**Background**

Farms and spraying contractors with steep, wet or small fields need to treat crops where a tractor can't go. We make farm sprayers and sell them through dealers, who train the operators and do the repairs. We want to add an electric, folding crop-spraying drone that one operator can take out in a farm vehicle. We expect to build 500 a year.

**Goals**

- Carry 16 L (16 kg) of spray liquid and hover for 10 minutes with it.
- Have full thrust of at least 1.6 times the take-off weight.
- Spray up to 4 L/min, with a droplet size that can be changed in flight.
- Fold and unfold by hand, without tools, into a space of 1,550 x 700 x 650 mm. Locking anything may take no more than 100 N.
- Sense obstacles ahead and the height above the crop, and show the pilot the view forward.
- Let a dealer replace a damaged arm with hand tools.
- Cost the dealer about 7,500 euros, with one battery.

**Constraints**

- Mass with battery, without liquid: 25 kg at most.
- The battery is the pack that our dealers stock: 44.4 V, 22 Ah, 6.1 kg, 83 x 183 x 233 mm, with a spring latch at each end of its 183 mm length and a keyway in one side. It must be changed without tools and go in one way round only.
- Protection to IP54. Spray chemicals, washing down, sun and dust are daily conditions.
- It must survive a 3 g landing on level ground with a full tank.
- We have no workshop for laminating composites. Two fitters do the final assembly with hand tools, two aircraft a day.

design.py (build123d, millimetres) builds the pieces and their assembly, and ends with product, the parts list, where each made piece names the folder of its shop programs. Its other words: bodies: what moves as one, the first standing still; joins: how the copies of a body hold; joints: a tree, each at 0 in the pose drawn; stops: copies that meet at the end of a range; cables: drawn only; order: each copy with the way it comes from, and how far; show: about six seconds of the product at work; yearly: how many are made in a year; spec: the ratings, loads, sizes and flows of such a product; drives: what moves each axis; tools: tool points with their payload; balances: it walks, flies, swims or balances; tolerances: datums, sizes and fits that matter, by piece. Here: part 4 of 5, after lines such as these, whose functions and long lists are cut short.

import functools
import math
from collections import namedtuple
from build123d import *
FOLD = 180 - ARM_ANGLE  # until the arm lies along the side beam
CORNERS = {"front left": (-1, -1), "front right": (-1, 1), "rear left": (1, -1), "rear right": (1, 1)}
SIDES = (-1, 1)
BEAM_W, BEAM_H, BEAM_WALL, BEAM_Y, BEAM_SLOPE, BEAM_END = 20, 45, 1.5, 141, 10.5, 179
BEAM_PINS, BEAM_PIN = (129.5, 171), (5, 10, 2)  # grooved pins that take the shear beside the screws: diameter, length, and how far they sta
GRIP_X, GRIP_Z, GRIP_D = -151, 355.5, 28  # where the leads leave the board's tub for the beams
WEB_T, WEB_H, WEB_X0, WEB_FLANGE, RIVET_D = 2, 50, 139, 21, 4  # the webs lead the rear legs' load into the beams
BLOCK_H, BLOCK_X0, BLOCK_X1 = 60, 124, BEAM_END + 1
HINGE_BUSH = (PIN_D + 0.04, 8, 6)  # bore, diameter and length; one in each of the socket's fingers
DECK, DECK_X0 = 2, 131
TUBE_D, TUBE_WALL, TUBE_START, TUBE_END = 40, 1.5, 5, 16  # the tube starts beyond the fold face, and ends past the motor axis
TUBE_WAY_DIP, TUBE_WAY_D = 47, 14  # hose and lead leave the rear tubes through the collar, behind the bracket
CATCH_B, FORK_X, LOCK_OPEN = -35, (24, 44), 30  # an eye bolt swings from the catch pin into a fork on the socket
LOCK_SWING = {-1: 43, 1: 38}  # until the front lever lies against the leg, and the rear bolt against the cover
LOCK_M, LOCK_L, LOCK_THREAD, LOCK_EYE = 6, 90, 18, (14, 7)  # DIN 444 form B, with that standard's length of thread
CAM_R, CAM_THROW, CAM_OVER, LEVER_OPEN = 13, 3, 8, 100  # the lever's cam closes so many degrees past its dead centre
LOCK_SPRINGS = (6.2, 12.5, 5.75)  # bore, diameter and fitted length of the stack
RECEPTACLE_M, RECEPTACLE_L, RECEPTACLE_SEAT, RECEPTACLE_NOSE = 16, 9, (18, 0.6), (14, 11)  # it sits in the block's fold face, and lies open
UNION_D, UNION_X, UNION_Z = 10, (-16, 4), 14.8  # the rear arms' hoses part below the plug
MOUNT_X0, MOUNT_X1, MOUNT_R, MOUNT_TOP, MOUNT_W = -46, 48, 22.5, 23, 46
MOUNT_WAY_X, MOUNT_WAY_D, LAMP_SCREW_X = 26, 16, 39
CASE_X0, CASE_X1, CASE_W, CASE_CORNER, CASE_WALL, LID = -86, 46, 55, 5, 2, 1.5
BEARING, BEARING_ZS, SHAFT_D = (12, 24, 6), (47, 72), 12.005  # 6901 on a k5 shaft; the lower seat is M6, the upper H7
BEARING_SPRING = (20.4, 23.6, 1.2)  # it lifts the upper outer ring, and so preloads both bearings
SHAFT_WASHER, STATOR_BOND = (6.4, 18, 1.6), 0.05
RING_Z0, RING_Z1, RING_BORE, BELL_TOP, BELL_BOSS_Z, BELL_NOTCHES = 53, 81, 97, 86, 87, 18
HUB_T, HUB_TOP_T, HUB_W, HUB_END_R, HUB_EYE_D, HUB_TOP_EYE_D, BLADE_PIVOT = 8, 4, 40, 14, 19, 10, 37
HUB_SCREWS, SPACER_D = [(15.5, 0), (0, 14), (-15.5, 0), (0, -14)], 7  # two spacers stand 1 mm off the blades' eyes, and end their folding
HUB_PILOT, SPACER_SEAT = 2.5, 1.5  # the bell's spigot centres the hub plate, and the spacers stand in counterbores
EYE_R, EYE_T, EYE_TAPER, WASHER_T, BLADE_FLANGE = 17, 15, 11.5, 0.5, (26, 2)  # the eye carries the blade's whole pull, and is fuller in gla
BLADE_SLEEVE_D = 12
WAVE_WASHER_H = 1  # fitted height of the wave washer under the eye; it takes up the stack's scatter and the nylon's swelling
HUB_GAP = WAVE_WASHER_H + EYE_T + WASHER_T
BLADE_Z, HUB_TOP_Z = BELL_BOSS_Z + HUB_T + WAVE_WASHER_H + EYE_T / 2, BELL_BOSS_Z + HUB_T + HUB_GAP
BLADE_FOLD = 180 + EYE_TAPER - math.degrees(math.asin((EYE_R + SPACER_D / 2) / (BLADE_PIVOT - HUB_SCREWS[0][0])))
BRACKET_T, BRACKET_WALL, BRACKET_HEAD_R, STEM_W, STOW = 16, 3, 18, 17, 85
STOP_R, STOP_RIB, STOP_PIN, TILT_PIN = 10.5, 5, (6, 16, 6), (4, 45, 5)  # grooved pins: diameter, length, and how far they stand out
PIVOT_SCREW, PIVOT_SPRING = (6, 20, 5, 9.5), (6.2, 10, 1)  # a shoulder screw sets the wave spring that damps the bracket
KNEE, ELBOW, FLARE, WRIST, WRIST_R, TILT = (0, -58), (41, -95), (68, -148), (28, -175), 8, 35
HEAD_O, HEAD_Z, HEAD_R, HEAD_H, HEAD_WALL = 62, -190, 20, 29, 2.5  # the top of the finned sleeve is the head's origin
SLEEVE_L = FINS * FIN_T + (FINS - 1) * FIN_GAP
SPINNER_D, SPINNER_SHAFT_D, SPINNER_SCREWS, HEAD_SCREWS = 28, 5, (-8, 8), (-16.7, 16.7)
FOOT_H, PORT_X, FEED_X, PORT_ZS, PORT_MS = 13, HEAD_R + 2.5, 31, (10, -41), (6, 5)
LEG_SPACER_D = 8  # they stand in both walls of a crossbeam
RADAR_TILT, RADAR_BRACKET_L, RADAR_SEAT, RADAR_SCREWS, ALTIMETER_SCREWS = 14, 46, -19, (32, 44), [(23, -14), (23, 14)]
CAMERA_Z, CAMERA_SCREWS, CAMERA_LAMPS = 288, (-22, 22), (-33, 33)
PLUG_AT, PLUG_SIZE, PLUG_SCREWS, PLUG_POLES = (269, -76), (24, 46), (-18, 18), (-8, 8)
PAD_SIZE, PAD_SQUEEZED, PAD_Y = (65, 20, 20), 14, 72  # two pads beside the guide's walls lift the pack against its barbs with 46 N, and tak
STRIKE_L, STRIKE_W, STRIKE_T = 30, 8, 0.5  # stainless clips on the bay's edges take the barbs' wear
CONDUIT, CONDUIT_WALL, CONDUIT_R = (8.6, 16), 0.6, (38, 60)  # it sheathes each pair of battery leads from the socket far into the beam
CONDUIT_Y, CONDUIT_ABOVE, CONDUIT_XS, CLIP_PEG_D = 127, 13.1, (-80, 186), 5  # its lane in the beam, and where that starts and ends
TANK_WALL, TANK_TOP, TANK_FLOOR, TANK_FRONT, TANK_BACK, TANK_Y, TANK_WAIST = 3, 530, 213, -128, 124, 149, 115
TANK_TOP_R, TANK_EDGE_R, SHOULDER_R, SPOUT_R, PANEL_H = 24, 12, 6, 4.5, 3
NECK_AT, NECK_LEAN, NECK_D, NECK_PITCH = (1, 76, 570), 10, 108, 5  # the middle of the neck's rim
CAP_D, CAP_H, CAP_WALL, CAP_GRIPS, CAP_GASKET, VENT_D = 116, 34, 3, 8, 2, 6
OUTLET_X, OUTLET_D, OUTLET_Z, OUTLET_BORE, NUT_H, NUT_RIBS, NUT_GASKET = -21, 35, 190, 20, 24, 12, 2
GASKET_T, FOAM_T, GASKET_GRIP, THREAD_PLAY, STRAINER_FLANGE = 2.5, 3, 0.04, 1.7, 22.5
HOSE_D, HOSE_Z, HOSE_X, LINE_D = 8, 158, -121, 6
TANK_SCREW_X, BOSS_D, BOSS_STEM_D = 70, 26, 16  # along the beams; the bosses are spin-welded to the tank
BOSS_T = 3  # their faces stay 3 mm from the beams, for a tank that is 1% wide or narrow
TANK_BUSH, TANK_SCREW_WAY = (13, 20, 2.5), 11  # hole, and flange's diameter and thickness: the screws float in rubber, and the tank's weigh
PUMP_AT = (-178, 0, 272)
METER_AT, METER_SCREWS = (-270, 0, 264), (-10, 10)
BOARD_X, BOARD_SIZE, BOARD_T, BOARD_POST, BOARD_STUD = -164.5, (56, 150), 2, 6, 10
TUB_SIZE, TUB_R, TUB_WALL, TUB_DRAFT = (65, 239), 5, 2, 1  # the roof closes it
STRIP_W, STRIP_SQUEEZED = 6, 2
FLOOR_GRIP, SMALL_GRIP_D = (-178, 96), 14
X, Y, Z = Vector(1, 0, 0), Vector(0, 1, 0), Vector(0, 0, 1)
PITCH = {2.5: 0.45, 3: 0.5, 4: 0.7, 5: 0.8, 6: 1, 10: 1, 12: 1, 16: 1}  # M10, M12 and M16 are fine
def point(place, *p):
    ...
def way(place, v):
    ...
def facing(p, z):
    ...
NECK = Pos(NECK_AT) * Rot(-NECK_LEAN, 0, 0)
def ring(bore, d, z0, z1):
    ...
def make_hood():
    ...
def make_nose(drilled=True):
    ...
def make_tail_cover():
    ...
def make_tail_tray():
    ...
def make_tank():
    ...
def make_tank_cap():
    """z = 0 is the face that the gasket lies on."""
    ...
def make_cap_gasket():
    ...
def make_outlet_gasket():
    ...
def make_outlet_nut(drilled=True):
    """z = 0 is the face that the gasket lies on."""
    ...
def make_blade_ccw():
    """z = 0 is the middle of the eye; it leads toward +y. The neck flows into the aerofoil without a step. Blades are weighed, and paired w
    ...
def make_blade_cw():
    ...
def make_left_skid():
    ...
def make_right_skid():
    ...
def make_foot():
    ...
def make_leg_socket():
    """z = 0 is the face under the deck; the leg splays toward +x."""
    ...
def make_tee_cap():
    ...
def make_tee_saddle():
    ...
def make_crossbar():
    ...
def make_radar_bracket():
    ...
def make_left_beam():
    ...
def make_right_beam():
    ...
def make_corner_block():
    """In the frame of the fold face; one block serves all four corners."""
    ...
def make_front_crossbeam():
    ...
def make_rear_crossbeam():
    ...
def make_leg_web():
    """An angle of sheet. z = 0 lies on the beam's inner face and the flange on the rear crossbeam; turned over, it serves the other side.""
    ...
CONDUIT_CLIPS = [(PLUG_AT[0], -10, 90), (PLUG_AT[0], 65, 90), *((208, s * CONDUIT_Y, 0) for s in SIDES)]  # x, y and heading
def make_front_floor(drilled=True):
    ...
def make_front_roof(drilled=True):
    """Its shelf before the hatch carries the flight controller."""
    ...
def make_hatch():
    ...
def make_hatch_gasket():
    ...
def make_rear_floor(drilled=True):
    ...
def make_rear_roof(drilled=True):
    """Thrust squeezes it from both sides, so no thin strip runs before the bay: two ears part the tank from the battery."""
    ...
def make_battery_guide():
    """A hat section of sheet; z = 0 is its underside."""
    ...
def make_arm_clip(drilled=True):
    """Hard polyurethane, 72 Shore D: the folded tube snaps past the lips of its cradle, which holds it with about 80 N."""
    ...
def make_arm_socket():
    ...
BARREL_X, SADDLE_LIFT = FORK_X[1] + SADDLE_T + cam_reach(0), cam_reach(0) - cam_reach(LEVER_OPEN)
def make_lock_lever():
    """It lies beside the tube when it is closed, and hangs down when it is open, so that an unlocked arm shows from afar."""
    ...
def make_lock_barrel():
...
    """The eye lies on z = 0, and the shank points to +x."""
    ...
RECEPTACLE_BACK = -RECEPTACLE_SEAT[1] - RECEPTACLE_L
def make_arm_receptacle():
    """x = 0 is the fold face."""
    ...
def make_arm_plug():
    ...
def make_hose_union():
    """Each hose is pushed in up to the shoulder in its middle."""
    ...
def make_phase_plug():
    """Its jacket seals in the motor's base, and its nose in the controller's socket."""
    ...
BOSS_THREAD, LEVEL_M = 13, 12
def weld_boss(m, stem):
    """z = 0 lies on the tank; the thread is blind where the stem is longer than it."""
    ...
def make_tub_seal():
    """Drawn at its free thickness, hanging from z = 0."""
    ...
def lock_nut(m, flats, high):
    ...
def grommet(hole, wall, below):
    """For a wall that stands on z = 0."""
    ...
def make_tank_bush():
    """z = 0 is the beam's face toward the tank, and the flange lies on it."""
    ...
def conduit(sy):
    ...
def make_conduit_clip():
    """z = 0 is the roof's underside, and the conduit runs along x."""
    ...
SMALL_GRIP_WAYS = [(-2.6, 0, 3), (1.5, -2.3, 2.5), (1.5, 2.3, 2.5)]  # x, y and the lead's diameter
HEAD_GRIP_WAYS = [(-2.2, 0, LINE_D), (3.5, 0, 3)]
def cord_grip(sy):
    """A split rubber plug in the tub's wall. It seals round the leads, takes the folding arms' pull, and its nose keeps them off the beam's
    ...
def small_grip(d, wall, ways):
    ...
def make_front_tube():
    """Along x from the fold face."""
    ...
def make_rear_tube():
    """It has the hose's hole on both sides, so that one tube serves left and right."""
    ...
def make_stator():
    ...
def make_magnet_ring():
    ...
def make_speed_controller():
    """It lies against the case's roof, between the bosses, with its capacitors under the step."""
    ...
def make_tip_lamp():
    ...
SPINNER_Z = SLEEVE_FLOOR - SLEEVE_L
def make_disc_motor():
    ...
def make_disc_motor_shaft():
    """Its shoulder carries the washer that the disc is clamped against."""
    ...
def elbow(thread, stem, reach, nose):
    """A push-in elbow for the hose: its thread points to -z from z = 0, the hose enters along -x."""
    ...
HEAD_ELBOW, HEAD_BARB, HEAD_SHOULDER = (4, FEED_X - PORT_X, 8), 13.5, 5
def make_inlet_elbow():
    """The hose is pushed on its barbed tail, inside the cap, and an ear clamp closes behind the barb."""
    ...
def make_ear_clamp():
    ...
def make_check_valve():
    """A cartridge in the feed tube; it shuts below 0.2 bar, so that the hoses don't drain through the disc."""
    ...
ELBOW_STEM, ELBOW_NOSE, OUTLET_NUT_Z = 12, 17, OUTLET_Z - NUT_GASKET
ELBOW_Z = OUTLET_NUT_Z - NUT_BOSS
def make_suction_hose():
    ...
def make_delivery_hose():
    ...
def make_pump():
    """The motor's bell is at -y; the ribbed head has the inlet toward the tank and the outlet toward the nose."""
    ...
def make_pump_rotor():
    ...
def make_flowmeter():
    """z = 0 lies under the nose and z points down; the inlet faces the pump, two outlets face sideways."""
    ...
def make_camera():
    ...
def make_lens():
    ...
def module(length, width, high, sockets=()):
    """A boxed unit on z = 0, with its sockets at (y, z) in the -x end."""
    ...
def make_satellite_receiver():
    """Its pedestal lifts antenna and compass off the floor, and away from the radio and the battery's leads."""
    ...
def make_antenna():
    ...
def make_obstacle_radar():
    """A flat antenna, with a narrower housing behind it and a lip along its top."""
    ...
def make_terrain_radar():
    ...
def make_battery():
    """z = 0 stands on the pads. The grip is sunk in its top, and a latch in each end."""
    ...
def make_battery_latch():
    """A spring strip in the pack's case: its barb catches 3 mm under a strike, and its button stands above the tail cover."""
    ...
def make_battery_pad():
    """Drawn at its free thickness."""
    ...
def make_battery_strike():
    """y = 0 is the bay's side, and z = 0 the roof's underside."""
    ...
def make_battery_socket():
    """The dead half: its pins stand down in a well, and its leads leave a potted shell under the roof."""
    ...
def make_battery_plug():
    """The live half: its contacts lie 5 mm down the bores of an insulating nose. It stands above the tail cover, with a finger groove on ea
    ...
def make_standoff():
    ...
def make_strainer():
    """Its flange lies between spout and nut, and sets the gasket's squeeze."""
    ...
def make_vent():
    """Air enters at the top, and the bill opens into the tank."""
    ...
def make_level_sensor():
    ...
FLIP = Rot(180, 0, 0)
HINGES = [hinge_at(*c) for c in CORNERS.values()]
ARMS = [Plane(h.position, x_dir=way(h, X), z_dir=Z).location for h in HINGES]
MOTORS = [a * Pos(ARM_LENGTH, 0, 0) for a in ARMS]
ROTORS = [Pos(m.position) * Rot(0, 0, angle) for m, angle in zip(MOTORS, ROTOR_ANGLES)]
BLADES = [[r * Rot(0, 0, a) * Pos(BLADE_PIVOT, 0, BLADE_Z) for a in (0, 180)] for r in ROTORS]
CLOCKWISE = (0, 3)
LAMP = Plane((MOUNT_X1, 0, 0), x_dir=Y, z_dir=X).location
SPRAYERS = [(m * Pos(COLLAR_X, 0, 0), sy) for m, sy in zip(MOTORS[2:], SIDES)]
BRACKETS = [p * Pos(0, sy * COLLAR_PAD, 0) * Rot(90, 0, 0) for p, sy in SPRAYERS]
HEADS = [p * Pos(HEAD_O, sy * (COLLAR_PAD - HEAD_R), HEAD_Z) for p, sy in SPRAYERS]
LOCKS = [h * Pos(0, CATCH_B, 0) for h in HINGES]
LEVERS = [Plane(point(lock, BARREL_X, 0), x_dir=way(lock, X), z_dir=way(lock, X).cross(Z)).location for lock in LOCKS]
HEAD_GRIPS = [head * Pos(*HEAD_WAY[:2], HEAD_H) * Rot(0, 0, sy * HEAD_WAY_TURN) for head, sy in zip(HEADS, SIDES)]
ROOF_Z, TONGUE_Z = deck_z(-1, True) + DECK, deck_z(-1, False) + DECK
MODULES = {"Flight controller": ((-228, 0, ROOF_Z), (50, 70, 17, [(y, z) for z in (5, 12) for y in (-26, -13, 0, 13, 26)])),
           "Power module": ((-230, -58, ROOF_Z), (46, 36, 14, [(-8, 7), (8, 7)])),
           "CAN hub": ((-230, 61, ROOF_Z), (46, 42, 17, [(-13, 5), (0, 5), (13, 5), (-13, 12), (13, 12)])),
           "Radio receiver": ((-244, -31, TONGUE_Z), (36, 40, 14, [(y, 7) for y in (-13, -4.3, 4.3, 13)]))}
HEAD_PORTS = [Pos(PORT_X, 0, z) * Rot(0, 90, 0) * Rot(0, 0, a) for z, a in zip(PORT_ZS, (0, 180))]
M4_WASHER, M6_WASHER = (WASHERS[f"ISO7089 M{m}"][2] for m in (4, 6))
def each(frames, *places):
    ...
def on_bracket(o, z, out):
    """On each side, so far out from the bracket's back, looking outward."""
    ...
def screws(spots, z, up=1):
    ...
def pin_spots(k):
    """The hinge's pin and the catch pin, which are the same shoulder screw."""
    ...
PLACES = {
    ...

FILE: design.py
    "Bearing spacer": each(ROTORS, Pos(0, 0, BEARING_ZS[0] + BEARING[2])), "Bearing wave spring": each(MOTORS, Pos(0, 0, SPRING_Z)),
    "Motor shaft": ROTORS, "Rotor cap": ROTORS, "Motor magnet ring": ROTORS, "Shaft washer": each(ROTORS, Pos(0, 0, PILOT_TOP)),
    "Shaft screw with thread lock": each(ROTORS, Pos(0, 0, PILOT_TOP + SHAFT_WASHER[2])),
    "Hub plate": each(ROTORS, Pos(0, 0, BELL_BOSS_Z)), "Hub top plate": each(ROTORS, Pos(0, 0, HUB_TOP_Z)),
    "Hub spacer": each(ROTORS, *screws(HUB_SCREWS, BELL_BOSS_Z + HUB_T - SPACER_SEAT)), "Hub screw with thread lock": each(ROTORS, *screws(HUB_SCREWS, HUB_TOP_Z + HUB_TOP_T)),
    "Blade CW": [b for k in CLOCKWISE for b in BLADES[k]], "Blade CCW": [b for k in (1, 2) for b in BLADES[k]],
    "Blade wave washer": each(sum(BLADES, []), Pos(0, 0, -EYE_T / 2 - WAVE_WASHER_H)), "Blade washer": each(sum(BLADES, []), Pos(0, 0, EYE_T / 2)),
    "Blade sleeve": each(sum(BLADES, []), Pos(0, 0, EYE_T / 2 + WASHER_T + HUB_TOP_T)),
    "Blade screw with thread lock": each(sum(BLADES, []), Pos(0, 0, EYE_T / 2 + WASHER_T + HUB_TOP_T + BLADE_FLANGE[1])),
    "Lamp cap": each(MOTORS, LAMP), "Tip lamp": each(MOTORS, LAMP), "Lamp screw": each(MOTORS, *(facing((LAMP_SCREW_X, s * MOUNT_R, 0), Y * s) for s in SIDES)),
    "Atomiser collar": [p * Rot(0, 0, 180 * (sy < 0)) for p, sy in SPRAYERS], "Left bracket": BRACKETS[:1], "Right bracket": BRACKETS[1:],
    "Pivot spring": on_bracket(0, 0, BRACKET_T), "Pivot screw with thread lock": on_bracket(0, 0, BRACKET_T + PIVOT_SPRING[2]),
    "Collar liner": [p * facing(tube_way(sy) * (TUBE_D / 2 - 3), tube_way(sy)) for p, sy in SPRAYERS],
    "Stop pin": on_bracket(0, -STOP_R, 0), "Tilt pin": [p for places in zip(*(on_bracket(WRIST[0] + o, WRIST[1] + z, 0) for o, z in TILT_PINS)) for p in places],
    "Wrist spring": on_bracket(*WRIST, BRACKET_T), "Wrist screw": on_bracket(*WRIST, BRACKET_T + WRIST_SPRING[2]),
    "Wrist washer": [p * FLIP for p in on_bracket(*WRIST, -2 * HEAD_R + 0.11)], "Wrist nut": [p * FLIP for p in on_bracket(*WRIST, -2 * HEAD_R + 0.11 - M4_WASHER)],
    "Head cap": HEADS, "Head grommet": HEAD_GRIPS, "Finned sleeve": HEADS, "Head foot": HEADS, "Disc motor": HEADS, "Disc motor shaft": HEADS, "Spray disc": HEADS,
    "Shaft seal": each(HEADS, Pos(0, 0, -SLEEVE_L - SEAL[2])), "Disc washer": each(HEADS, Pos(0, 0, DISC_SEAT)), "Disc nut": each(HEADS, facing((0, 0, DISC_NUT_Z), -Z)),
    "Disc motor screw with thread lock": each(HEADS, *screws([(x, 0) for x in SPINNER_SCREWS], -SLEEVE_L, -1)),
    "Head cap screw with thread lock": each(HEADS, *screws([(0, y) for y in HEAD_SCREWS], HEAD_H)),
    "Head foot screw with thread lock": each(HEADS, *screws([(0, y) for y in HEAD_SCREWS], -SLEEVE_L - FOOT_H, -1)),
    "Inlet elbow": each(HEADS, HEAD_PORTS[0]), "Feed elbow": each(HEADS, HEAD_PORTS[1]), "Feed tube": each(HEADS, Pos(FEED_X, 0, 0)),
    "Check valve": each(HEADS, Pos(FEED_X, 0, PORT_ZS[1] + HEAD_ELBOW[2] + 2)), "Ear clamp": each(HEADS, HEAD_PORTS[0] * Pos(0, 0, 3.2 - HEAD_BARB)),
}

STANDARD = {"Beam screw with thread lock": "ISO7380 M5x10", "Deck screw with thread lock": "ISO7380 M4x10",
            "Clip screw": "ISO7380 M4x14", "Clip washer": "ISO7089 M4", "Clip nut": "ISO10511 M4",
            "Guide screw with thread lock": "ISO7380 M4x6", "Guide nut": "CLINCH M4", "Cover screw with locking patch": "ISO7380 M3x6", "Cover nut": "CLINCH M3",
            "Leg screw with thread lock": "ISO4762 M5x75", "Skid screw": "ISO7380 M4x30", "Skid nut": "ISO10511 M4",
            "Tee screw": "TAPPING 2.9x13", "Radar screw with thread lock": "ISO7380 M4x8",
            "Clamp screw with thread lock": "ISO4762 M4x14", "Pump stud": "STUD M4x12", "Pump nut": "ISO10511 M4", "Unit screw with locking patch": "ISO7380 M3x8",
            "Board screw with locking patch": "ISO7380 M3x6", "Standoff nut": "ISO10511 M3", "Hinge washer": "ISO7089 M6", "Hinge nut": "ISO10511 M5", "Lock nut": "ISO10511 M6",
            "Web rivet": f"RIVET {RIVET_D}x{WEB_T + BEAM_WALL}", "Tube screw with thread lock": "ISO7380 M5x8", "Mount screw with thread lock": "ISO7380 M4x6",
            "Lid screw with thread lock": "ISO7380 M3x6", "Motor screw with thread lock": "ISO4762 M4x30",
            "Shaft screw with thread lock": "ISO7380 M6x12", "Hub screw with thread lock": "ISO10642 M4x35",
            "Blade screw with thread lock": "ISO10642 M6x30", "Lamp screw": "TAPPING 2.2x6.5",
            "Hatch stud": "STUD M3x10", "Hatch nut": "ISO10511 M3", "Wrist screw": "ISO4762 M4x65", "Wrist washer": "ISO7089 M4",
            "Wrist nut": "ISO10511 M4", "Disc washer": "ISO7089 M4", "Disc nut": "ISO10511 M4",
            "Disc motor screw with thread lock": "ISO10642 M3x8", "Head cap screw with thread lock": "ISO7380 M3x35", "Head foot screw with thread lock": "ISO7380 M3x20"}


def copies(name, shape=None):
    shape = make_standard(STANDARD[name]) if shape is None else shape
    return [place * shape for place in PLACES[name]]


if __name__ == "__main__":
    assembly = Compound(children=[
        *copies("Left beam", make_left_beam()),  # Left beam
        *copies("Right beam", make_right_beam()),  # Right beam
        *copies("Corner block", make_corner_block()),  # Corner block
        *copies("Arm receptacle", make_arm_receptacle()),  # Arm receptacle
        *copies("Arm plug", make_arm_plug()),  # Arm plug
        *copies("Hose union", make_hose_union()),  # Hose union
        *copies("Left conduit", conduit(-1)),  # Left conduit
        *copies("Right conduit", conduit(1)),  # Right conduit
        *copies("Conduit clip", make_conduit_clip()),  # Conduit clip
        *copies("Left cord grip", cord_grip(-1)),  # Left cord grip
        *copies("Right cord grip", cord_grip(1)),  # Right cord grip
        *copies("Small cord grip", small_grip(SMALL_GRIP_D, TUB_WALL, SMALL_GRIP_WAYS)),  # Small cord grip
        *copies("Beam pin", grooved_pin(*BEAM_PIN)),  # Beam pin
        *copies("Beam screw with thread lock"),  # Beam screw with thread lock
        *copies("Arm clip", make_arm_clip()),  # Arm clip
        *copies("Clip screw"),  # Clip screw
        *copies("Clip washer"),  # Clip washer
        *copies("Clip nut"),  # Clip nut
        *copies("Front floor", make_front_floor()),  # Front floor
        *copies("Front roof", make_front_roof()),  # Front roof
        *copies("Rear floor", make_rear_floor()),  # Rear floor
        *copies("Rear roof", make_rear_roof()),  # Rear roof
        *copies("Deck screw with thread lock"),  # Deck screw with thread lock
        *copies("Front crossbeam", make_front_crossbeam()),  # Front crossbeam
        *copies("Rear crossbeam", make_rear_crossbeam()),  # Rear crossbeam
        *copies("Leg web", make_leg_web()),  # Leg web
        *copies("Web rivet"),  # Web rivet
        *copies("Battery guide", make_battery_guide()),  # Battery guide
        *copies("Guide screw with thread lock"),  # Guide screw with thread lock
        *copies("Guide nut"),  # Guide nut
        *copies("Hood", make_hood()),  # Hood
        *copies("Nose", make_nose()),  # Nose
        *copies("Tail cover", make_tail_cover()),  # Tail cover
        *copies("Tail tray", make_tail_tray()),  # Tail tray
        *copies("Cover screw with locking patch"),  # Cover screw with locking patch
        *copies("Cover nut"),  # Cover nut
        *copies("Leg socket", make_leg_socket()),  # Leg socket
        *copies("Leg screw with thread lock"),  # Leg screw with thread lock
        *copies("Leg spacer", ring(5.3, LEG_SPACER_D, 0, BLOCK_H)),  # Leg spacer
        *copies("Left skid", make_left_skid()),  # Left skid
        *copies("Right skid", make_right_skid()),  # Right skid
        *copies("Skid screw"),  # Skid screw
        *copies("Skid nut"),  # Skid nut
        *copies("Foot", make_foot()),  # Foot
        *copies("Tee cap", make_tee_cap()),  # Tee cap
        *copies("Tee saddle", make_tee_saddle()),  # Tee saddle
        *copies("Tee screw"),  # Tee screw
        *copies("Crossbar", make_crossbar()),  # Crossbar
        *copies("Radar bracket", make_radar_bracket()),  # Radar bracket
        *copies("Obstacle radar", make_obstacle_radar()),  # Obstacle radar
        *copies("Terrain radar", make_terrain_radar()),  # Terrain radar
        *copies("Radar screw with thread lock"),  # Radar screw with thread lock
        *copies("Clamp screw with thread lock"),  # Clamp screw with thread lock
        *copies("Tank", make_tank()),  # Tank
        *copies("Tank cap", make_tank_cap()),  # Tank cap
        *copies("Cap gasket", make_cap_gasket()),  # Cap gasket
        *copies("Vent valve", make_vent()),  # Vent valve
        *copies("Outlet nut", make_outlet_nut()),  # Outlet nut
        *copies("Outlet gasket", make_outlet_gasket()),  # Outlet gasket
        *copies("Strainer", make_strainer()),  # Strainer
        *copies("Outlet elbow", elbow(10, ELBOW_STEM, ELBOW_Z - HOSE_Z, ELBOW_NOSE)),  # Outlet elbow
        *copies("Elbow nut", lock_nut(*ELBOW_NUT)),  # Elbow nut
        *copies("Elbow collet", ring(HOSE_D, 12.5, 0, 3)),  # Elbow collet
        *copies("Suction hose", make_suction_hose()),  # Suction hose
        *copies("Delivery hose", make_delivery_hose()),  # Delivery hose
        *copies("Level sensor", make_level_sensor()),  # Level sensor
        *copies("Sensor boss", weld_boss(LEVEL_M, TANK_WALL)),  # Sensor boss
        *copies("Tank boss", weld_boss(TANK_SCREW[2], 12)),  # Tank boss
        *copies("Tank bush", make_tank_bush()),  # Tank bush
        *copies("Tank screw with locking patch", shoulder_screw(*TANK_SCREW)),  # Tank screw with locking patch
        *copies("Pump", make_pump()),  # Pump
        *copies("Pump rotor", make_pump_rotor()),  # Pump rotor
        *copies("Pump stud"),  # Pump stud
        *copies("Pump nut"),  # Pump nut
        *copies("Flowmeter", make_flowmeter()),  # Flowmeter
        *copies("Meter collet", ring(LINE_D, 12.5, 0, 3)),  # Meter collet
        *copies("Camera", make_camera()),  # Camera
        *copies("Camera lens", make_lens()),  # Camera lens
        *copies("Head lamp", make_lens()),  # Head lamp
        *copies("Unit screw with locking patch"),  # Unit screw with locking patch
        *copies("Board tub", make_board_tub()),  # Board tub
        *copies("Tub seal", make_tub_seal()),  # Tub seal
        *copies("Hatch", make_hatch()),  # Hatch
        *copies("Hatch gasket", make_hatch_gasket()),  # Hatch gasket
        *copies("Hatch stud"),  # Hatch stud
        *copies("Hatch nut"),  # Hatch nut
        *copies("Power board", make_power_board()),  # Power board
        *copies("Board standoff", make_standoff()),  # Board standoff
        *copies("Standoff nut"),  # Standoff nut
        *copies("Board screw with locking patch"),  # Board screw with locking patch
        *copies("Battery", make_battery()),  # Battery
        *copies("Battery latch", make_battery_latch()),  # Battery latch
        *copies("Battery pad", make_battery_pad()),  # Battery pad
        *copies("Battery strike", make_battery_strike()),  # Battery strike
        *copies("Battery socket", make_battery_socket()),  # Battery socket
        *copies("Battery plug", make_battery_plug()),  # Battery plug
        *copies("Hinge pin", shoulder_screw(*HINGE_SCREW)),  # Hinge pin
        *copies("Hinge washer"),  # Hinge washer
        *copies("Hinge nut"),  # Hinge nut
        *copies("Arm socket", make_arm_socket()),  # Arm socket
        *copies("Hinge bush", ring(HINGE_BUSH[0], HINGE_BUSH[1] + 0.05, 0, HINGE_BUSH[2])),  # Hinge bush
        *copies("Lock bolt", make_lock_bolt()),  # Lock bolt
        *copies("Lock lever", make_lock_lever()),  # Lock lever
        *copies("Lock barrel", make_lock_barrel()),  # Lock barrel
        *copies("Lock saddle", make_lock_saddle()),  # Lock saddle
        *copies("Lock springs", ring(*LOCK_SPRINGS[:2], 0, LOCK_SPRINGS[2])),  # Lock springs
        *copies("Lock nut"),  # Lock nut
        *copies("Front tube", make_front_tube()),  # Front tube
        *copies("Rear tube", make_rear_tube()),  # Rear tube
        *copies("Tube screw with thread lock"),  # Tube screw with thread lock
        *copies("Mount screw with thread lock"),  # Mount screw with thread lock
        *copies("Phase plug", make_phase_plug()),  # Phase plug
        *copies("Lid grommet", grommet(MOUNT_WAY_D, LID, 2.8)),  # Lid grommet
        *copies("Deck grommet", grommet(MOUNT_WAY_D, DECK, 1)),  # Deck grommet
        *copies("Motor mount", make_motor_mount()),  # Motor mount
        *copies("Controller case", make_controller_case()),  # Controller case
        *copies("Controller lid", make_controller_lid()),  # Controller lid
        *copies("Speed controller", make_speed_controller()),  # Speed controller
        *copies("Lid screw with thread lock"),  # Lid screw with thread lock
        *copies("Motor base", make_motor_base()),  # Motor base
        *copies("Motor screw with thread lock"),  # Motor screw with thread lock
        *copies("Motor stator", make_stator()),  # Motor stator
        *copies("Bearing outer ring", ring(15.9, BEARING[1], 0, BEARING[2])),  # Bearing outer ring
        *copies("Bearing inner ring", ring(BEARING[0], 15.8, 0, BEARING[2])),  # Bearing inner ring
        *copies("Bearing spacer", ring(BEARING[0] + 0.1, 15, 0, BEARING_ZS[1] - BEARING_ZS[0] - BEARING[2])),  # Bearing spacer
        *copies("Bearing wave spring", ring(*BEARING_SPRING[:2], 0, BEARING_SPRING[2])),  # Bearing wave spring
        *copies("Motor shaft", make_motor_shaft()),  # Motor shaft
        *copies("Rotor cap", make_rotor_cap()),  # Rotor cap
        *copies("Motor magnet ring", make_magnet_ring()),  # Motor magnet ring
        *copies("Shaft washer", ring(*SHAFT_WASHER[:2], 0, SHAFT_WASHER[2])),  # Shaft washer
        *copies("Shaft screw with thread lock"),  # Shaft screw with thread lock
        *copies("Hub plate", make_hub_plate()),  # Hub plate
        *copies("Hub top plate", make_hub_top_plate()),  # Hub top plate
        *copies("Hub spacer", ring(4.2, SPACER_D, 0, HUB_GAP + SPACER_SEAT)),  # Hub spacer
        *copies("Hub screw with thread lock"),  # Hub screw with thread lock
        *copies("Blade CW", make_blade_cw()),  # Blade CW
        *copies("Blade CCW", make_blade_ccw()),  # Blade CCW
        *copies("Blade wave washer", ring(BLADE_SLEEVE_D + 0.2, 24, 0, WAVE_WASHER_H)),  # Blade wave washer
        *copies("Blade washer", ring(BLADE_SLEEVE_D + 0.2, 24, 0, WASHER_T)),  # Blade washer
        *copies("Blade sleeve", make_blade_sleeve()),  # Blade sleeve
        *copies("Blade screw with thread lock"),  # Blade screw with thread lock
        *copies("Lamp cap", make_lamp_cap()),  # Lamp cap
        *copies("Tip lamp", make_tip_lamp()),  # Tip lamp
        *copies("Lamp screw"),  # Lamp screw
        *copies("Atomiser collar", make_atomiser_collar()),  # Atomiser collar
        *copies("Left bracket", make_left_bracket()),  # Left bracket
        *copies("Right bracket", make_right_bracket()),  # Right bracket
        *copies("Pivot spring", ring(*PIVOT_SPRING[:2], 0, PIVOT_SPRING[2])),  # Pivot spring
        *copies("Pivot screw with thread lock", shoulder_screw(*PIVOT_SCREW)),  # Pivot screw with thread lock
        *copies("Collar liner", ring(TUBE_WAY_D - 2.6, TUBE_WAY_D + 0.1, 0, 9)),  # Collar liner
        *copies("Stop pin", grooved_pin(*STOP_PIN)),  # Stop pin
        *copies("Tilt pin", grooved_pin(*TILT_PIN)),  # Tilt pin
        *copies("Wrist spring", ring(*WRIST_SPRING[:2], 0, WRIST_SPRING[2])),  # Wrist spring
        *copies("Wrist screw"),  # Wrist screw
        *copies("Wrist washer"),  # Wrist washer
        *copies("Wrist nut"),  # Wrist nut
        *copies("Head cap", make_head_cap()),  # Head cap
        *copies("Head grommet", small_grip(HEAD_WAY[2], HEAD_WALL, HEAD_GRIP_WAYS)),  # Head grommet
        *copies("Finned sleeve", make_finned_sleeve()),  # Finned sleeve
        *copies("Head foot", make_head_foot()),  # Head foot
        *copies("Disc motor", make_disc_motor()),  # Disc motor
        *copies("Disc motor shaft", make_disc_motor_shaft()),  # Disc motor shaft
        *copies("Spray disc", make_spray_disc()),  # Spray disc
        *copies("Shaft seal", ring(SEAL[0], SEAL[1] + 0.15, 0, SEAL[2])),  # Shaft seal
        *copies("Disc washer"),  # Disc washer
        *copies("Disc nut"),  # Disc nut
        *copies("Disc motor screw with thread lock"),  # Disc motor screw with thread lock
        *copies("Head cap screw with thread lock"),  # Head cap screw with thread lock
        *copies("Head foot screw with thread lock"),  # Head foot screw with thread lock
        *copies("Inlet elbow", make_inlet_elbow()),  # Inlet elbow
        *copies("Feed elbow", elbow(PORT_MS[1], *HEAD_ELBOW)),  # Feed elbow
        *copies("Feed tube", ring(HOSE_D - 2.5, HOSE_D, PORT_ZS[1] + 2, PORT_ZS[0] - 2)),  # Feed tube
        *copies("Check valve", make_check_valve()),  # Check valve
        *copies("Ear clamp", make_ear_clamp()),  # Ear clamp
        *copies("Flight controller", module(*MODULES["Flight controller"][1])),  # Flight controller
        *copies("Power module", module(*MODULES["Power module"][1])),  # Power module
        *copies("CAN hub", module(*MODULES["CAN hub"][1])),  # CAN hub
        *copies("Radio receiver", module(*MODULES["Radio receiver"][1])),  # Radio receiver
        *copies("Satellite receiver", make_satellite_receiver()),  # Satellite receiver
        *copies("Radio antenna", make_antenna()),  # Radio antenna
    ])


def named(piece, part=0, of=1):
    """The copies of a piece; or those of one arm or side, where they are shared evenly among so many."""
    count = len(PLACES[piece]) // of
    return [f"{piece}-{part * count + k + 1}" for k in range(count)]


def all_named(pieces, part=0, of=1):
    return [copy for piece in pieces.split(", ") for copy in named(piece, part, of)]


def thread(male, d, a, b, pitch=None):
    return {"male": male, "d": d, "pitch": pitch or PITCH[d], "from": list(a), "to": list(b)}


def tapped_at(d, spots, z0, z1):
    return [thread(False, d, (x, y, z0), (x, y, z1)) for x, y in spots]


def bought(name, finish, grams, material=None, **more):
    return {"bought": name, "finish": finish, "grams": grams, **({"material": material} if material else {}), **more}


BLACK, ANODISED, GREY, NYLON, PROFILE, BAR, SHEET = "#232326 plastic", "#2b2b2f anodised", "#9a9aa3 plastic", "PA6-GF30", "aluminium 6063-T6", "aluminium 6061-T6", "aluminium 5052-H32"
MADE = [(BAR, ANODISED, "Left beam, Right beam, Front crossbeam, Rear crossbeam, Corner block, Arm socket, "
                        "Motor mount, Atomiser collar, Radar bracket, Motor base, Rotor cap, Hub plate, Hub top plate, Blade sleeve, Lock lever"),
        (SHEET, ANODISED, "Front floor, Front roof, Rear floor, Rear roof, Leg web, Controller lid, Hatch"), (SHEET, "#6c6c74 anodised", "Battery guide"),
        (PROFILE, "#48484e anodised", "Left skid, Right skid, Crossbar"), (BAR, "#3c3c42 anodised", "Leg socket"),
        (BAR, "aluminium", "Finned sleeve"), ("aluminium A380", "#303034 paint", "Controller case"),
        ("ASA", GREY, "Hood, Tail cover, Tail tray"), ("ASA", BLACK, "Nose"), ("HDPE", "#dcdce0 plastic", "Tank"), ("PP", "#38383c plastic", "Tank cap, Outlet nut, Spray disc"),
        (NYLON, "#333337 plastic", "Blade CW, Blade CCW, Tee cap, Tee saddle, Left bracket, Right bracket, Head cap, Head foot"),
        ("TPU", BLACK, "Arm clip"), ("PC", "clear", "Lamp cap"), ("PC V0", BLACK, "Board tub"), ("foam", "black rubber", "Cap gasket"),
        ("rubber EPDM", "black rubber", "Foot, Hatch gasket"), ("rubber FKM", "black rubber", "Outlet gasket"), ("stainless steel 303", "stainless steel", "Motor shaft, Lock barrel"),
        ("phosphor bronze", "bronze", "Lock saddle"), ("FR4", "green", "Power board")]
MOTOR = "frameless outer-rotor motor 9616, 100 rpm/V, 44.4 V 3.5 kW, sensorless"
SPINNER = "brushless disc motor 2830, 44.4 V 130 W, with sensorless driver on CAN, terminated, IP67"
PUMP = "brushless pump motor with diaphragm head, anti-drip valve and driver, 44.4 V 60 W, 5 L/min"
EYES = "camera 120 deg with two LED lamps, 12 V 8 W, IP67"
ARM_CONNECTOR = "keyed round bayonet connector, 2 poles of 75 A and 6 of 5 A, IP67"
PACK = "lithium-ion battery pack in a hard case with two latches, 12S 44.4 V 22 Ah, with protection board and thermistor"
ELBOW_FITTING, FLOWMETER, BLUE = "bulkhead push-in elbow M10x1 with seal, for 8 mm tube", "turbine flowmeter 5 V with push-in tee", "#3048c0 plastic"
PIECES = {
    **{name: {"folder": name.lower().replace(" ", "_"), "material": material, "finish": finish} for material, finish, names in MADE for name in names.split(", ")},
    **{name: {"bought": size, "finish": "blackened steel", "material": SHEET if "RIVET" in size else "stainless steel 304"}
       for name, size in STANDARD.items()},
    **{name: bought(f"shoulder screw {d} x {length}, M{m}, hardened stainless", "stainless steel" if name.startswith("Pivot") else "blackened steel", grams, "stainless steel 420",
                    threads=[thread(True, m, (0, 0, -length), (0, 0, -length - tail))])
       for name, (d, length, m, tail), grams in (("Hinge pin", HINGE_SCREW, 18), ("Tank screw with locking patch", TANK_SCREW, 17), ("Pivot screw with thread lock", PIVOT_SCREW, 8))},
    **{name: bought(f"grooved pin ISO 8740 {d} x {length}", "stainless steel", grams, "stainless steel 304")
       for name, (d, length, _), grams in (("Stop pin", STOP_PIN, 4), ("Tilt pin", TILT_PIN, 4), ("Beam pin", BEAM_PIN, 1.5))},
    **{f"{kind} cord grip": bought(f"split sealing grommet {d} with strain relief, for {leads} leads", "black rubber", grams, "rubber EPDM")
       for kind, d, leads, grams in (("Left", GRIP_D, 4, 4), ("Right", GRIP_D, 4, 4), ("Small", SMALL_GRIP_D, 3, 1))},
    **{f"{place} grommet": bought(f"open grommet {d}", "black rubber", 0.4, "rubber EPDM") for place, d in (("Lid", MOUNT_WAY_D), ("Deck", MOUNT_WAY_D))},
    "Head grommet": bought(f"split sealing grommet {HEAD_WAY[2]}, for a hose of {LINE_D} and a lead of 3", "black rubber", 1, "rubber FKM"),
    "Tub seal": bought(f"self-adhesive closed-cell EPDM foam strip {STRIP_W} x {FOAM_T}, cut to length", "black rubber", 2, "foam"),
    "Lock bolt": bought(f"eye bolt DIN 444 form B M{LOCK_M} x {LOCK_L}, A4-70", "blackened steel", 25, "stainless steel 316",
                        threads=[thread(True, LOCK_M, (LOCK_L - LOCK_THREAD, 0, 0), (LOCK_L, 0, 0))]),
    "Lock springs": bought("stack of 8 disc springs DIN 2093 A 12.5, two packs of four, free height 6.2, 2600 N at 5.75", "stainless steel", 4, "stainless spring steel 301"),
    "Hinge bush": bought("wrapped plain bush ISO 3547 6 x 8 x 6, stainless with a PTFE lining", "stainless steel", 0.9, "stainless steel 316"),
    "Arm receptacle": bought(f"{ARM_CONNECTOR}: panel receptacle M{RECEPTACLE_M}x1 with socket contacts", BLACK, 11,
                             threads=[thread(True, RECEPTACLE_M, (-RECEPTACLE_SEAT[1], 0, 0), (RECEPTACLE_BACK, 0, 0))]),
    "Arm plug": bought(f"{ARM_CONNECTOR}: cable plug with shrouded pins", BLACK, 11),
    "Hose union": bought(f"screw-in union M{UNION_D}x1 x 20 with a hexagon socket, locking patch and two push-in ports for {LINE_D} mm tube, FKM seals", BLACK, 2, "acetal (POM)",
                         threads=[thread(True, UNION_D, (UNION_X[1] - 2, 0, 0), (UNION_X[0], 0, 0))]),
    "Phase plug": bought("overmoulded motor plug, 3 poles of 80 A, keyed, IP67 when mated", "black rubber", 9, "TPU"),
    **{f"{side} conduit": bought("flat corrugated conduit {} x {}, cut to length".format(*CONDUIT), BLACK, grams, "PA6 V0", flexible=True)
       for side, grams in (("Left", 11), ("Right", 15))},
    "Conduit clip": bought(f"push-mount cable clip for a hole of {CLIP_PEG_D}", BLACK, 0.7, "PA6"),
    "Tank bush": bought(f"flanged rubber bush {TANK_SCREW[0]} x {TANK_BUSH[0]}, 70 Shore A", "black rubber", 1.2, "rubber EPDM"),
    "Battery pad": bought("self-adhesive closed-cell EPDM foam pad {} x {} x {}".format(*PAD_SIZE), "black rubber", 3.4, "foam"),
    "Battery strike": bought(f"edge clip {STRIKE_L} x {STRIKE_W} x {STRIKE_T} for a panel of {DECK}", "stainless steel", 2, "stainless spring steel 301"),
    "Tank boss": bought(f"spin-weld tank boss {BOSS_D} with a blind stainless insert M{TANK_SCREW[2]}", "#dcdce0 plastic", 8, "HDPE",
                        threads=tapped_at(TANK_SCREW[2], [(0, 0)], BOSS_T, BOSS_T - BOSS_THREAD)),
    "Sensor boss": bought(f"spin-weld tank boss {BOSS_D}, M{LEVEL_M}x1", "#dcdce0 plastic", 2, "HDPE", threads=tapped_at(LEVEL_M, [(0, 0)], BOSS_T, -TANK_WALL)),
    "Collar liner": bought("chafe sleeve 14 x 11.4 as a grommet, cut to length", BLACK, 0.6, "TPU"),
    "Leg spacer": bought("aluminium spacer 8 x 5.3 x 60", "aluminium", 4.6, BAR),
    "Bearing spacer": bought("ground bearing spacer 12 x 15 x 19", "stainless steel", 9, "stainless steel 304"),
    "Bearing wave spring": bought("bearing preload wave spring 23.6 x 20.4, free height 2.4, 45 N at 1.2", "stainless steel", 0.5, "stainless spring steel 301"),
    "Shaft washer": bought("large washer ISO 7093 M6", "blackened steel", 2.8, "stainless steel 304"),
    **{f"{end} tube": bought("woven carbon fibre tube 40 x 37, cut and drilled", "#34343a plastic", 165) for end in ("Front", "Rear")},
    "Motor stator": bought(MOTOR, "copper", 430), "Motor magnet ring": bought(MOTOR, ANODISED, 190),
    "Bearing outer ring": {"bought": "BEARING 6901"}, "Bearing inner ring": {"bought": "BEARING 6901"},
    "Speed controller": bought("potted field-oriented speed controller 12S 80 A, opto-isolated PWM input, sealed phase socket, 12 V lamp outlet", "#1c4a2c plastic", 90),
    "Tip lamp": bought("potted LED lamp module 12 V 2 W", "white plastic", 5),
    "Hub spacer": bought("aluminium spacer 7 x 4.2 x 18", ANODISED, 1.1, BAR), "Blade washer": bought("PTFE washer 12.2 x 24 x 0.5", BLACK, 0.4, "PTFE"),
    "Blade wave washer": bought("wave spring washer 12.2 x 24 x 0.3, free height 1.7, 120 N at 1", "blackened steel", 0.7, "stainless spring steel 301"),
    "Disc motor": bought(SPINNER, "aluminium", 70, threads=tapped_at(3, [(x, 0) for x in SPINNER_SCREWS], SPINNER_Z, SPINNER_Z + 6)),
    "Disc motor shaft": bought(SPINNER, "stainless steel", 8, threads=[thread(True, 4, (0, 0, DISC_NUT_Z + 0.2), (0, 0, DISC_NUT_Z - 5.5))]),
    "Pivot spring": bought("crest-to-crest wave spring 6.2 x 10 x 0.2, three turns, free height 1.8, 24 N at 1", "blackened steel", 0.1, "stainless spring steel 301"),
    "Wrist spring": bought("disc spring 12 x 4.2 x 0.4, 180 N", "blackened steel", 0.3, "stainless spring steel 301"),
    "Shaft seal": bought("lip seal 5 x 10 x 4, FKM", "black rubber", 0.5, "rubber FKM"),
    **{name: bought(f"push-in elbow M{m} with seal, for 8 mm tube{tail}", BLACK, 5, threads=[thread(True, m, (0, 0, 0), (0, 0, -HEAD_ELBOW[0]))])
       for name, m, tail in zip(("Inlet elbow", "Feed elbow"), PORT_MS, (", with a barbed tail for a bore of 4", ""))},
    "Check valve": bought("anti-drip check valve cartridge 5.6 x 12, FKM seat, opens at 0.2 bar", "white plastic", 0.4, "PP"),
    "Ear clamp": bought("one-ear hose clamp 7", "stainless steel", 0.5, "stainless steel 304"),
    "Feed tube": bought("polyurethane tube 8 x 5.5", "#d8d6e0 plastic", 2, "TPU", tube=HOSE_D),
    "Outlet elbow": bought(ELBOW_FITTING, BLACK, 12, threads=[thread(True, 10, (0, 0, 0), (0, 0, -ELBOW_STEM))]),
    "Elbow nut": bought("lock nut M{}x1, {} x {}".format(*ELBOW_NUT), "stainless steel", 1.6, "stainless steel 316", threads=tapped_at(ELBOW_NUT[0], [(0, 0)], 0, ELBOW_NUT[2])),
    "Elbow collet": bought(ELBOW_FITTING, BLUE, 0.5, "acetal (POM)"), "Meter collet": bought(FLOWMETER, BLUE, 0.5, "acetal (POM)"),
    "Suction hose": bought("polyurethane hose 8 x 5.5", "#e4e4e6 plastic", 7, "TPU", tube=HOSE_D), "Delivery hose": bought("polyurethane hose 8 x 5.5", BLACK, 1.4, "TPU", tube=HOSE_D),
    "Strainer": bought("flanged tank strainer 20 x 40, 50 mesh", "white plastic", 4, "PP"),
    "Vent valve": bought("duckbill air inlet valve 6, FKM", "black rubber", 0.5, "rubber FKM"),
    "Level sensor": bought("optical level sensor M12x1 with seal, 5 V", BLACK, 10, threads=[thread(True, LEVEL_M, (0, 0, 0), (0, 0, -10))]),
    "Pump": bought(PUMP, BLACK, 300), "Pump rotor": bought(PUMP, ANODISED, 90),
    "Flowmeter": bought(FLOWMETER, BLACK, 40, threads=tapped_at(3, [(x, 0) for x in METER_SCREWS], 0, 7)),

    "Camera": bought(EYES, BLACK, 60, threads=tapped_at(3, [(x, 0) for x in CAMERA_SCREWS], 0, 7)),
    "Camera lens": bought(EYES, "#8c90c0 plastic", 2), "Head lamp": bought(EYES, "#c8c8cc plastic", 2),
    "Obstacle radar": bought("obstacle radar 24 GHz, 12 V 2 W, CAN, IP67", "#707076 plastic", 90, threads=tapped_at(4, [(0, -up) for up in RADAR_SCREWS], 0, 7)),
    "Terrain radar": bought("terrain radar 24 GHz, 12 V 2 W, CAN, IP67", "#38383c plastic", 100, threads=tapped_at(4, ALTIMETER_SCREWS, 0, 7)),
    "Flight controller": bought("flight controller with IMU and barometer, 5 V 5 W, IP65", "#4a4e58 paint", 87),
    "Power module": bought("DC-DC converter module 44.4 V to 12 V and 5 V, 40 W, IP65", ANODISED, 45), "CAN hub": bought("CAN hub module 12 V with five isolated, terminated ports, IP65", BLACK, 45),
    "Radio receiver": bought("radio receiver and video transmitter module 2.4 GHz with two antenna ports, 12 V 3 W, IP65", BLACK, 45),
    "Radio antenna": bought("self-adhesive stub antenna 2.4 GHz with coaxial lead, IP67", BLACK, 8),
    "Satellite receiver": bought("GNSS receiver with compass on a pedestal, 5 V 1 W, IP65", "white plastic", 52),
    "Board standoff": bought("hexagon standoff M3 x 6, male and female", "brass", 1.2,
                             threads=[thread(True, 3, (0, 0, 0), (0, 0, -BOARD_STUD)), thread(False, 3, (0, 0, BOARD_POST), (0, 0, 1))]),
    "Battery": bought(PACK, "#e6e6e8 plastic", 6064), "Battery latch": bought(PACK, "stainless steel", 18, "stainless spring steel 301", flexible=True),
    "Battery socket": bought("anti-spark battery socket 300 A, keyed, with shrouded pins and a potted backshell, IP67 when mated", "#d8b820 plastic", 65, threads=tapped_at(3, [(0, y) for y in PLUG_SCREWS], 0, 7)),
    "Battery plug": bought("anti-spark battery plug 300 A with recessed, finger-proof contacts, the main switch", BLACK, 60),
}
for name, threads in {"Tank": [thread(True, NECK_D, point(NECK, 0, 0, -SPOUT_R), point(NECK, 0, 0, -22), NECK_PITCH),
                               thread(True, OUTLET_D, (OUTLET_X, 0, OUTLET_Z + SPOUT_R), (OUTLET_X, 0, OUTLET_Z + 18), 3)],
                      "Tank cap": [thread(False, NECK_D, (0, 0, -CAP_GASKET), (0, 0, -CAP_GASKET - 22), NECK_PITCH)],
                      "Outlet nut": [thread(False, OUTLET_D, (0, 0, NUT_GASKET), (0, 0, NUT_GASKET + 18), 3)]}.items():
    PIECES[name]["threads"] = threads

bodies, joins, joints, stops, drives, cables, order = {"frame": []}, [], [], [], [], [], []


def joint(name, on, moves, at, axis, **more):
    joints.append({"name": name, "type": "hinge", "on": on, "moves": moves, "at": list(at), "axis": list(axis), **more})


def stop(name, at, a, b):
    stops.append({"joint": name, "at": at, "between": [a, b]})


def put(names, source=None, travel=40, **more):
    return {"put": [names] if isinstance(names, str) else names, **({"from": list(source), "travel": travel} if source else {}), **more}


def driven(names, travel=40):
    """Each screw or nut along its own axis."""
    places = [PLACES[n.rpartition("-")[0]][int(n.rpartition("-")[2]) - 1] for n in names]
    ways = {}
    for n, p in zip(names, places):
        ways.setdefault(tuple(round(v, 5) + 0 for v in way(p, Z)), []).append(n)
    return [put(group, v, travel) for v, group in ways.items()]


def group(name, steps, source, travel):
    return [{"group": name, "steps": steps}, put("@" + name, source, travel)]


def stowed(k):
    """The rotor turned square to its arm, with the front blades folded outward and the rear ones inward."""
    name, (sx, _) = list(CORNERS.items())[k]
    along = way(ARMS[k], X) * -sx
    turn = way(ROTORS[k], X).get_signed_angle(Z.cross(along), -Z)
    return {f"{name} rotor": round(turn, 1), f"{name} blade 1": -90, f"{name} blade 2": 90}


def unlocked(corner):
    return {f"{corner} lock lever": LEVER_OPEN, f"{corner} lock saddle": SADDLE_LIFT, f"{corner} lock bolt": LOCK_OPEN}


arm_steps = []
for k, (name, (sx, sy)) in enumerate(CORNERS.items()):
    def of(pieces):
        return all_named(pieces, k, 4)

    def one(piece):
        return of(piece)[0]

    hinge, out, up, across = HINGES[k], way(ARMS[k], X), way(HINGES[k], Z), way(ARMS[k], Y)
    blades = named("Blade CW", CLOCKWISE.index(k), 2) if k in CLOCKWISE else named("Blade CCW", k - 1, 2)
    arm, rotor, bolt, lever, saddle = (f"{name} {body}" for body in ("arm", "rotor", "lock bolt", "lock lever", "lock saddle"))
    clamp_screws, clip = named("Clamp screw with thread lock")[2 * k:2 * k + 2], named("Arm clip")[2 * (sy > 0) + (sx > 0)]
    tube = all_named("Front tube, Rear tube")[k]
    bodies[arm] = [tube] + clamp_screws + of("Arm socket, Hinge bush, Tube screw with thread lock, Motor mount, Mount screw with thread lock, Controller case, "
                                             "Controller lid, Speed controller, Lid screw with thread lock, Motor base, Lid grommet, Phase plug, "
                                             "Motor screw with thread lock, Motor stator, Bearing outer ring, Bearing wave spring, Lamp cap, Tip lamp, Lamp screw")
    bodies[bolt], bodies[lever], bodies[saddle] = of("Lock bolt, Lock barrel, Lock springs, Lock nut"), of("Lock lever"), of("Lock saddle")
    bodies[rotor] = of("Bearing inner ring, Bearing spacer, Motor shaft, Rotor cap, Motor magnet ring, Shaft washer, Shaft screw with thread lock, Hub plate, "
                       "Hub top plate, Hub spacer, Hub screw with thread lock, Blade wave washer, Blade washer, Blade sleeve, Blade screw with thread lock")
    joins += [[tube, one("Arm socket"), "glue"], [one("Motor mount"), tube, "clamp"], *([b, one("Arm socket"), "press"] for b in of("Hinge bush")),
              [one("Arm plug"), one("Arm receptacle"), "press"],  # its bayonet ring locks it
              [one("Lid grommet"), one("Controller lid"), "press"], [one("Phase plug"), one("Motor base"), "press"],
              *([p, one("Corner block"), "press"] for p in of("Beam pin")),
              [one("Speed controller"), one("Controller case"), "glue"], [one("Motor stator"), one("Motor base"), "glue"], [one("Tip lamp"), one("Lamp cap"), "glue"],
              [one("Motor magnet ring"), one("Rotor cap"), "glue"], [one("Bearing outer ring"), one("Motor base"), "press"],
              *([b, one("Motor shaft"), "press"] for b in of("Bearing inner ring"))]
    # The rear arm folds first, and a hand lifts its atomiser over the front arm.
    side, rear = name.split()[1], 2 + (sy > 0)
    first = {**stowed(rear - 2), **stowed(rear), **unlocked(f"rear {side}")}
    after = {**first, f"{side} atomiser tilt": TILT, f"{side} atomiser stow": STOW} if sx > 0 else {**first, f"rear {side} fold": FOLD, **unlocked(name)}
    # The cam clamps the arm open and the clip holds it folded; between the two the hand guides it
    # The nut is set once, with the lever open, where a spanner reaches it: 0.7 turns past the place at which the closed lever just bears.
    # Then 85 N on the lever put 2.6 kN in springs and bolt, and 6.9 kN on the block's land,
    # which stays shut under 135 N m of the thrust's moment; hover asks for 54, and full thrust for 104.
    joint(f"{name} fold", "frame", arm, pin_spots(k)[0], up, range=[0, FOLD], after=after, holds_by=[one("Lock saddle"), one("Arm socket")])
    joint(bolt, "frame", bolt, LOCKS[k].position, -up, range=[0, LOCK_SWING[sx]], after={lever: LEVER_OPEN, saddle: SADDLE_LIFT}, holds_by="hand")
    joint(lever, bolt, lever, LEVERS[k].position, across, range=[0, LEVER_OPEN], holds_by=[one("Lock lever"), one("Lock saddle")])
    joint(saddle, bolt, saddle, LOCKS[k].position, out, type="slide", range=[0, SADDLE_LIFT], after={lever: LEVER_OPEN})
    joint(rotor, arm, rotor, MOTORS[k].position, Z)
    stop(f"{name} fold", 0, one("Arm socket"), one("Corner block"))
    stop(f"{name} fold", FOLD, tube, clip)
    stop(bolt, LOCK_SWING[sx], *((one("Lock bolt"), "Tail cover-1") if sx > 0 else of("Lock lever, Leg socket")))
    for at in (0, LEVER_OPEN):
        stop(lever, at, one("Lock lever"), one("Lock bolt"))
    stop(saddle, 0, one("Lock saddle"), one("Arm socket"))
    stop(saddle, SADDLE_LIFT, one("Lock saddle"), one("Lock lever"))
    # It hovers at 2100 rpm with 94 N and 3.9 N m; the controller's 80 A give 7.6 N m, which turn the propeller at 2900 rpm for 180 N.
    drives.append({"joint": rotor, "by": [one("Motor stator"), one("Motor magnet ring")], "rated": 4.5, "peak": 7.6, "speed": 17400})
    for i, blade in enumerate(blades):
        fold = f"{name} blade {i + 1}"
        bodies[fold] = [blade]
        joint(fold, rotor, fold, BLADES[k][i].position, Z, range=[-round(BLADE_FOLD), round(BLADE_FOLD)], holds_by=[of("Blade wave washer")[i], blade])
        for s in SIDES:
            stop(fold, s * round(BLADE_FOLD), blade, of("Hub spacer")[2 * i])

    sprayer = []
    if sx > 0:
        j = k - 2

        def own(pieces):
            return all_named(pieces, j, 2)

        def single(piece):
            return own(piece)[0]

        bracket, head, disc, outward = f"{side.title()} bracket-1", f"{side} atomiser", f"{side} disc", across * sy
        pins, collar_screw = own("Stop pin, Tilt pin"), named("Clamp screw with thread lock")[8 + j]
        bodies[arm] += [collar_screw, pins[0], *own("Atomiser collar, Collar liner, Pivot spring, Pivot screw with thread lock")]
        bodies[f"{side} bracket"] = [bracket]
        bodies[head] = pins[1:] + own("Wrist spring, Wrist screw, Wrist washer, Wrist nut, Head cap, Head grommet, Finned sleeve, Head foot, Disc motor, Shaft seal, "
                                      "Disc motor screw with thread lock, Head cap screw with thread lock, Head foot screw with thread lock, "
                                      "Inlet elbow, Ear clamp, Feed elbow, Feed tube, Check valve")
        bodies[disc] = own("Disc motor shaft, Disc washer, Spray disc, Disc nut")
        joins += [[single("Atomiser collar"), tube, "clamp"], [pins[0], single("Atomiser collar"), "press"], *([p, single("Head cap"), "press"] for p in pins[1:]),
                  [single("Shaft seal"), single("Head foot"), "press"], [single("Collar liner"), single("Atomiser collar"), "press"],
                  [single("Check valve"), single("Feed tube"), "press"], [single("Head grommet"), single("Head cap"), "snap"],
                  *([single("Feed tube"), e, "press"] for e in own("Inlet elbow, Feed elbow"))]  # a push-in fitting grips with a collet
        # The bracket has no upper rest: let go, its weight beats the wave spring's friction, and it sinks out of the propeller's sweep to its lower stop.
        joint(f"{head} stow", arm, f"{side} bracket", BRACKETS[j].position, -across, range=[0, STOW], holds_by="hand", after={f"{head} tilt": TILT, **stowed(k)})
        joint(f"{head} tilt", f"{side} bracket", head, point(HEADS[j], HEAD_WRIST), -across, range=[0, TILT], holds_by=[single("Wrist spring"), bracket])
        joint(disc, head, disc, HEADS[j].position, Z)
        for move, at, pin in (("stow", 0, 0), ("stow", STOW, 0), ("tilt", 0, 1), ("tilt", TILT, 2)):
            stop(f"{head} {move}", at, bracket, pins[pin])
        # 0.08 N m fling 2.5 L/min off the rim at 8000 rpm, or 1.3 L/min at 15000 rpm.
        drives.append({"joint": disc, "by": own("Disc motor, Disc motor shaft"), "rated": 0.08, "peak": 0.15, "speed": 90000})
        head_steps = [put(single("Finned sleeve")), put(own("Disc motor, Disc motor shaft"), Z, 80), *driven(own("Disc motor screw with thread lock")),
                      *group(f"{side} foot", [put(single("Head foot")), put(single("Shaft seal"), Z), put(single("Feed elbow"), out)], -Z, 50),
                      *driven(own("Head foot screw with thread lock")),
                      put(single("Disc washer"), -Z), put(single("Spray disc"), -Z), *driven(own("Disc nut")),
                      *group(f"{side} feed", [put(single("Feed tube")), put(single("Check valve"), -Z)], Z, 60),
                      *group(f"{side} cap", [put(single("Head cap")), put(single("Head grommet"), -Z), put(single("Inlet elbow"), out), put(single("Ear clamp"), -out, 9),
                                             put(pins[1:], outward, 60)], Z, 50),
                      *driven(own("Head cap screw with thread lock"), 50)]
        sprayer = [*group(f"{side} collar", [put(single("Atomiser collar")), put(pins[0], outward)], out, 160), *driven([collar_screw] + own("Collar liner"))]
        hanging = [put(bracket, outward), put(single("Pivot spring"), outward), *driven(own("Pivot screw with thread lock")), *group(head, head_steps, -outward, 80),
                   put(single("Wrist spring"), outward), *driven(own("Wrist screw"), 80), *driven(own("Wrist washer")), *driven(own("Wrist nut"))]
    lower, upper = zip(of("Bearing outer ring"), of("Bearing inner ring"))
    blade_steps = [put(one("Hub top plate")), put(of("Blade sleeve"), Z), put(of("Blade washer"), -Z), put(blades, -Z), put(of("Blade wave washer"), -Z)]
    arm_steps += [put(one("Arm plug"), out)] + group(arm, [
        put(one("Arm socket")), put(of("Hinge bush")[:2], -up), put(of("Hinge bush")[2], up), put(tube, out, 80), *driven(of("Tube screw with thread lock")), *sprayer,
        put(one("Motor mount"), out, 80), *driven(of("Mount screw with thread lock")), *driven(clamp_screws),
        *group(f"{name} controller", [put(one("Controller case")), put(one("Speed controller"), -Z),
                                      *group(f"{name} lid", [put(one("Controller lid")), put(one("Lid grommet"), Z)], -Z, 40), *driven(of("Lid screw with thread lock"))], Z, 40),
        *group(f"{name} motor base", [put(one("Motor base")), put(one("Phase plug"), Z), put(list(lower), -Z), put(one("Motor shaft"), -Z, 50),
                                      put(of("Bearing spacer, Bearing wave spring"), Z), put(list(upper), Z), put(one("Motor stator"), Z)], Z, 40),
        *driven(of("Motor screw with thread lock"), 50), *group(f"{name} bell", [put(one("Rotor cap")), put(one("Motor magnet ring"), -Z)], Z, 50),
        put(one("Shaft washer"), Z), *driven(of("Shaft screw with thread lock")),
        *group(f"{name} lamp", [put(one("Lamp cap")), put(one("Tip lamp"), -out)], out, 40), *driven(of("Lamp screw")),
        *(hanging if sx > 0 else []),
        *group(f"{name} propeller", [put(one("Hub plate")), put(of("Hub spacer"), Z), *group(f"{name} blades", blade_steps, Z, 40),
                                     *driven(of("Blade screw with thread lock"))], Z, 40),
        *driven(of("Hub screw with thread lock")),
    ], out, 60) + driven(of("Hinge pin")[:1], 90)
    arm_steps += [{"group": f"{name} lock", "steps": [put(one("Lock lever")), put(one("Lock barrel"), across), put(one("Lock springs"), Z),
                                                      put(one("Lock nut"), Z), put(one("Lock saddle"), -out), put(one("Lock bolt"), -out, 60)]},
                  put(f"@{name} lock", path=[list(out * 2), list(way(hinge, -Y) * 11), list(out * 60)]), *driven(of("Hinge pin")[1:], 90)]
    arm_steps += [step for piece in ("Hinge washer", "Hinge nut") for step in driven(of(piece))]

bodies["pump rotor"], bodies["cap"] = ["Pump rotor-1"], all_named("Tank cap, Cap gasket, Vent valve")
joint("pump", "frame", "pump rotor", PUMP_AT, Y)
joint("cap", "frame", "cap", NECK.position, way(NECK, Z), type="screw", pitch=NECK_PITCH, range=[0, 2200], comes_out=True)
drives.append({"joint": "pump", "by": ["Pump-1", "Pump rotor-1"], "rated": 0.15, "peak": 0.4, "speed": 18000})
joins += [*([boss, "Tank-1", "weld"] for boss in all_named("Tank boss, Sensor boss")),
          *(join for latch, strike in zip(named("Battery latch"), named("Battery strike")) for join in ([strike, "Rear roof-1", "clamp"], [latch, strike, "snap"])),
          *([pad, "Battery guide-1", "glue"] for pad in named("Battery pad")), *([clip, "Rear roof-1", "snap"] for clip in named("Conduit clip")),
          *([clip, f"{'Left' if y == -CONDUIT_Y else 'Right'} conduit-1", "clamp"] for clip, (_, y, _) in zip(named("Conduit clip"), CONDUIT_CLIPS)),
          *([screw, bush, "press"] for screw, bush in zip(named("Tank screw with locking patch"), named("Tank bush"))),
          ["Battery plug-1", "Battery socket-1", "press"],  # its sprung contacts hold it, and a hand pulls it out
          ["Cap gasket-1", "Tank cap-1", "press"], ["Outlet gasket-1", "Outlet nut-1", "press"], ["Vent valve-1", "Tank cap-1", "snap"], ["Radar bracket-1", "Crossbar-1", "clamp"],
          *([grip, "Board tub-1", "snap"] for grip in all_named("Left cord grip, Right cord grip, Small cord grip")),
          ["Tub seal-1", "Front roof-1", "glue"], ["Deck grommet-1", "Front floor-1", "press"],
          ["Suction hose-1", "Outlet elbow-1", "press"], ["Suction hose-1", "Pump-1", "press"],
          ["Delivery hose-1", "Pump-1", "press"], ["Delivery hose-1", "Flowmeter-1", "press"],  # push-in fittings grip with a collet
          ["Satellite receiver-1", "Front floor-1", "glue"], ["Radio antenna-1", "Front floor-1", "glue"], ["Radio antenna-2", "Rear floor-1", "glue"],
          *([f"{name}-1", "Front roof-1" if at[2] == ROOF_Z else "Front floor-1", "glue"] for name, (at, _) in MODULES.items())]  # double-sided foam tape
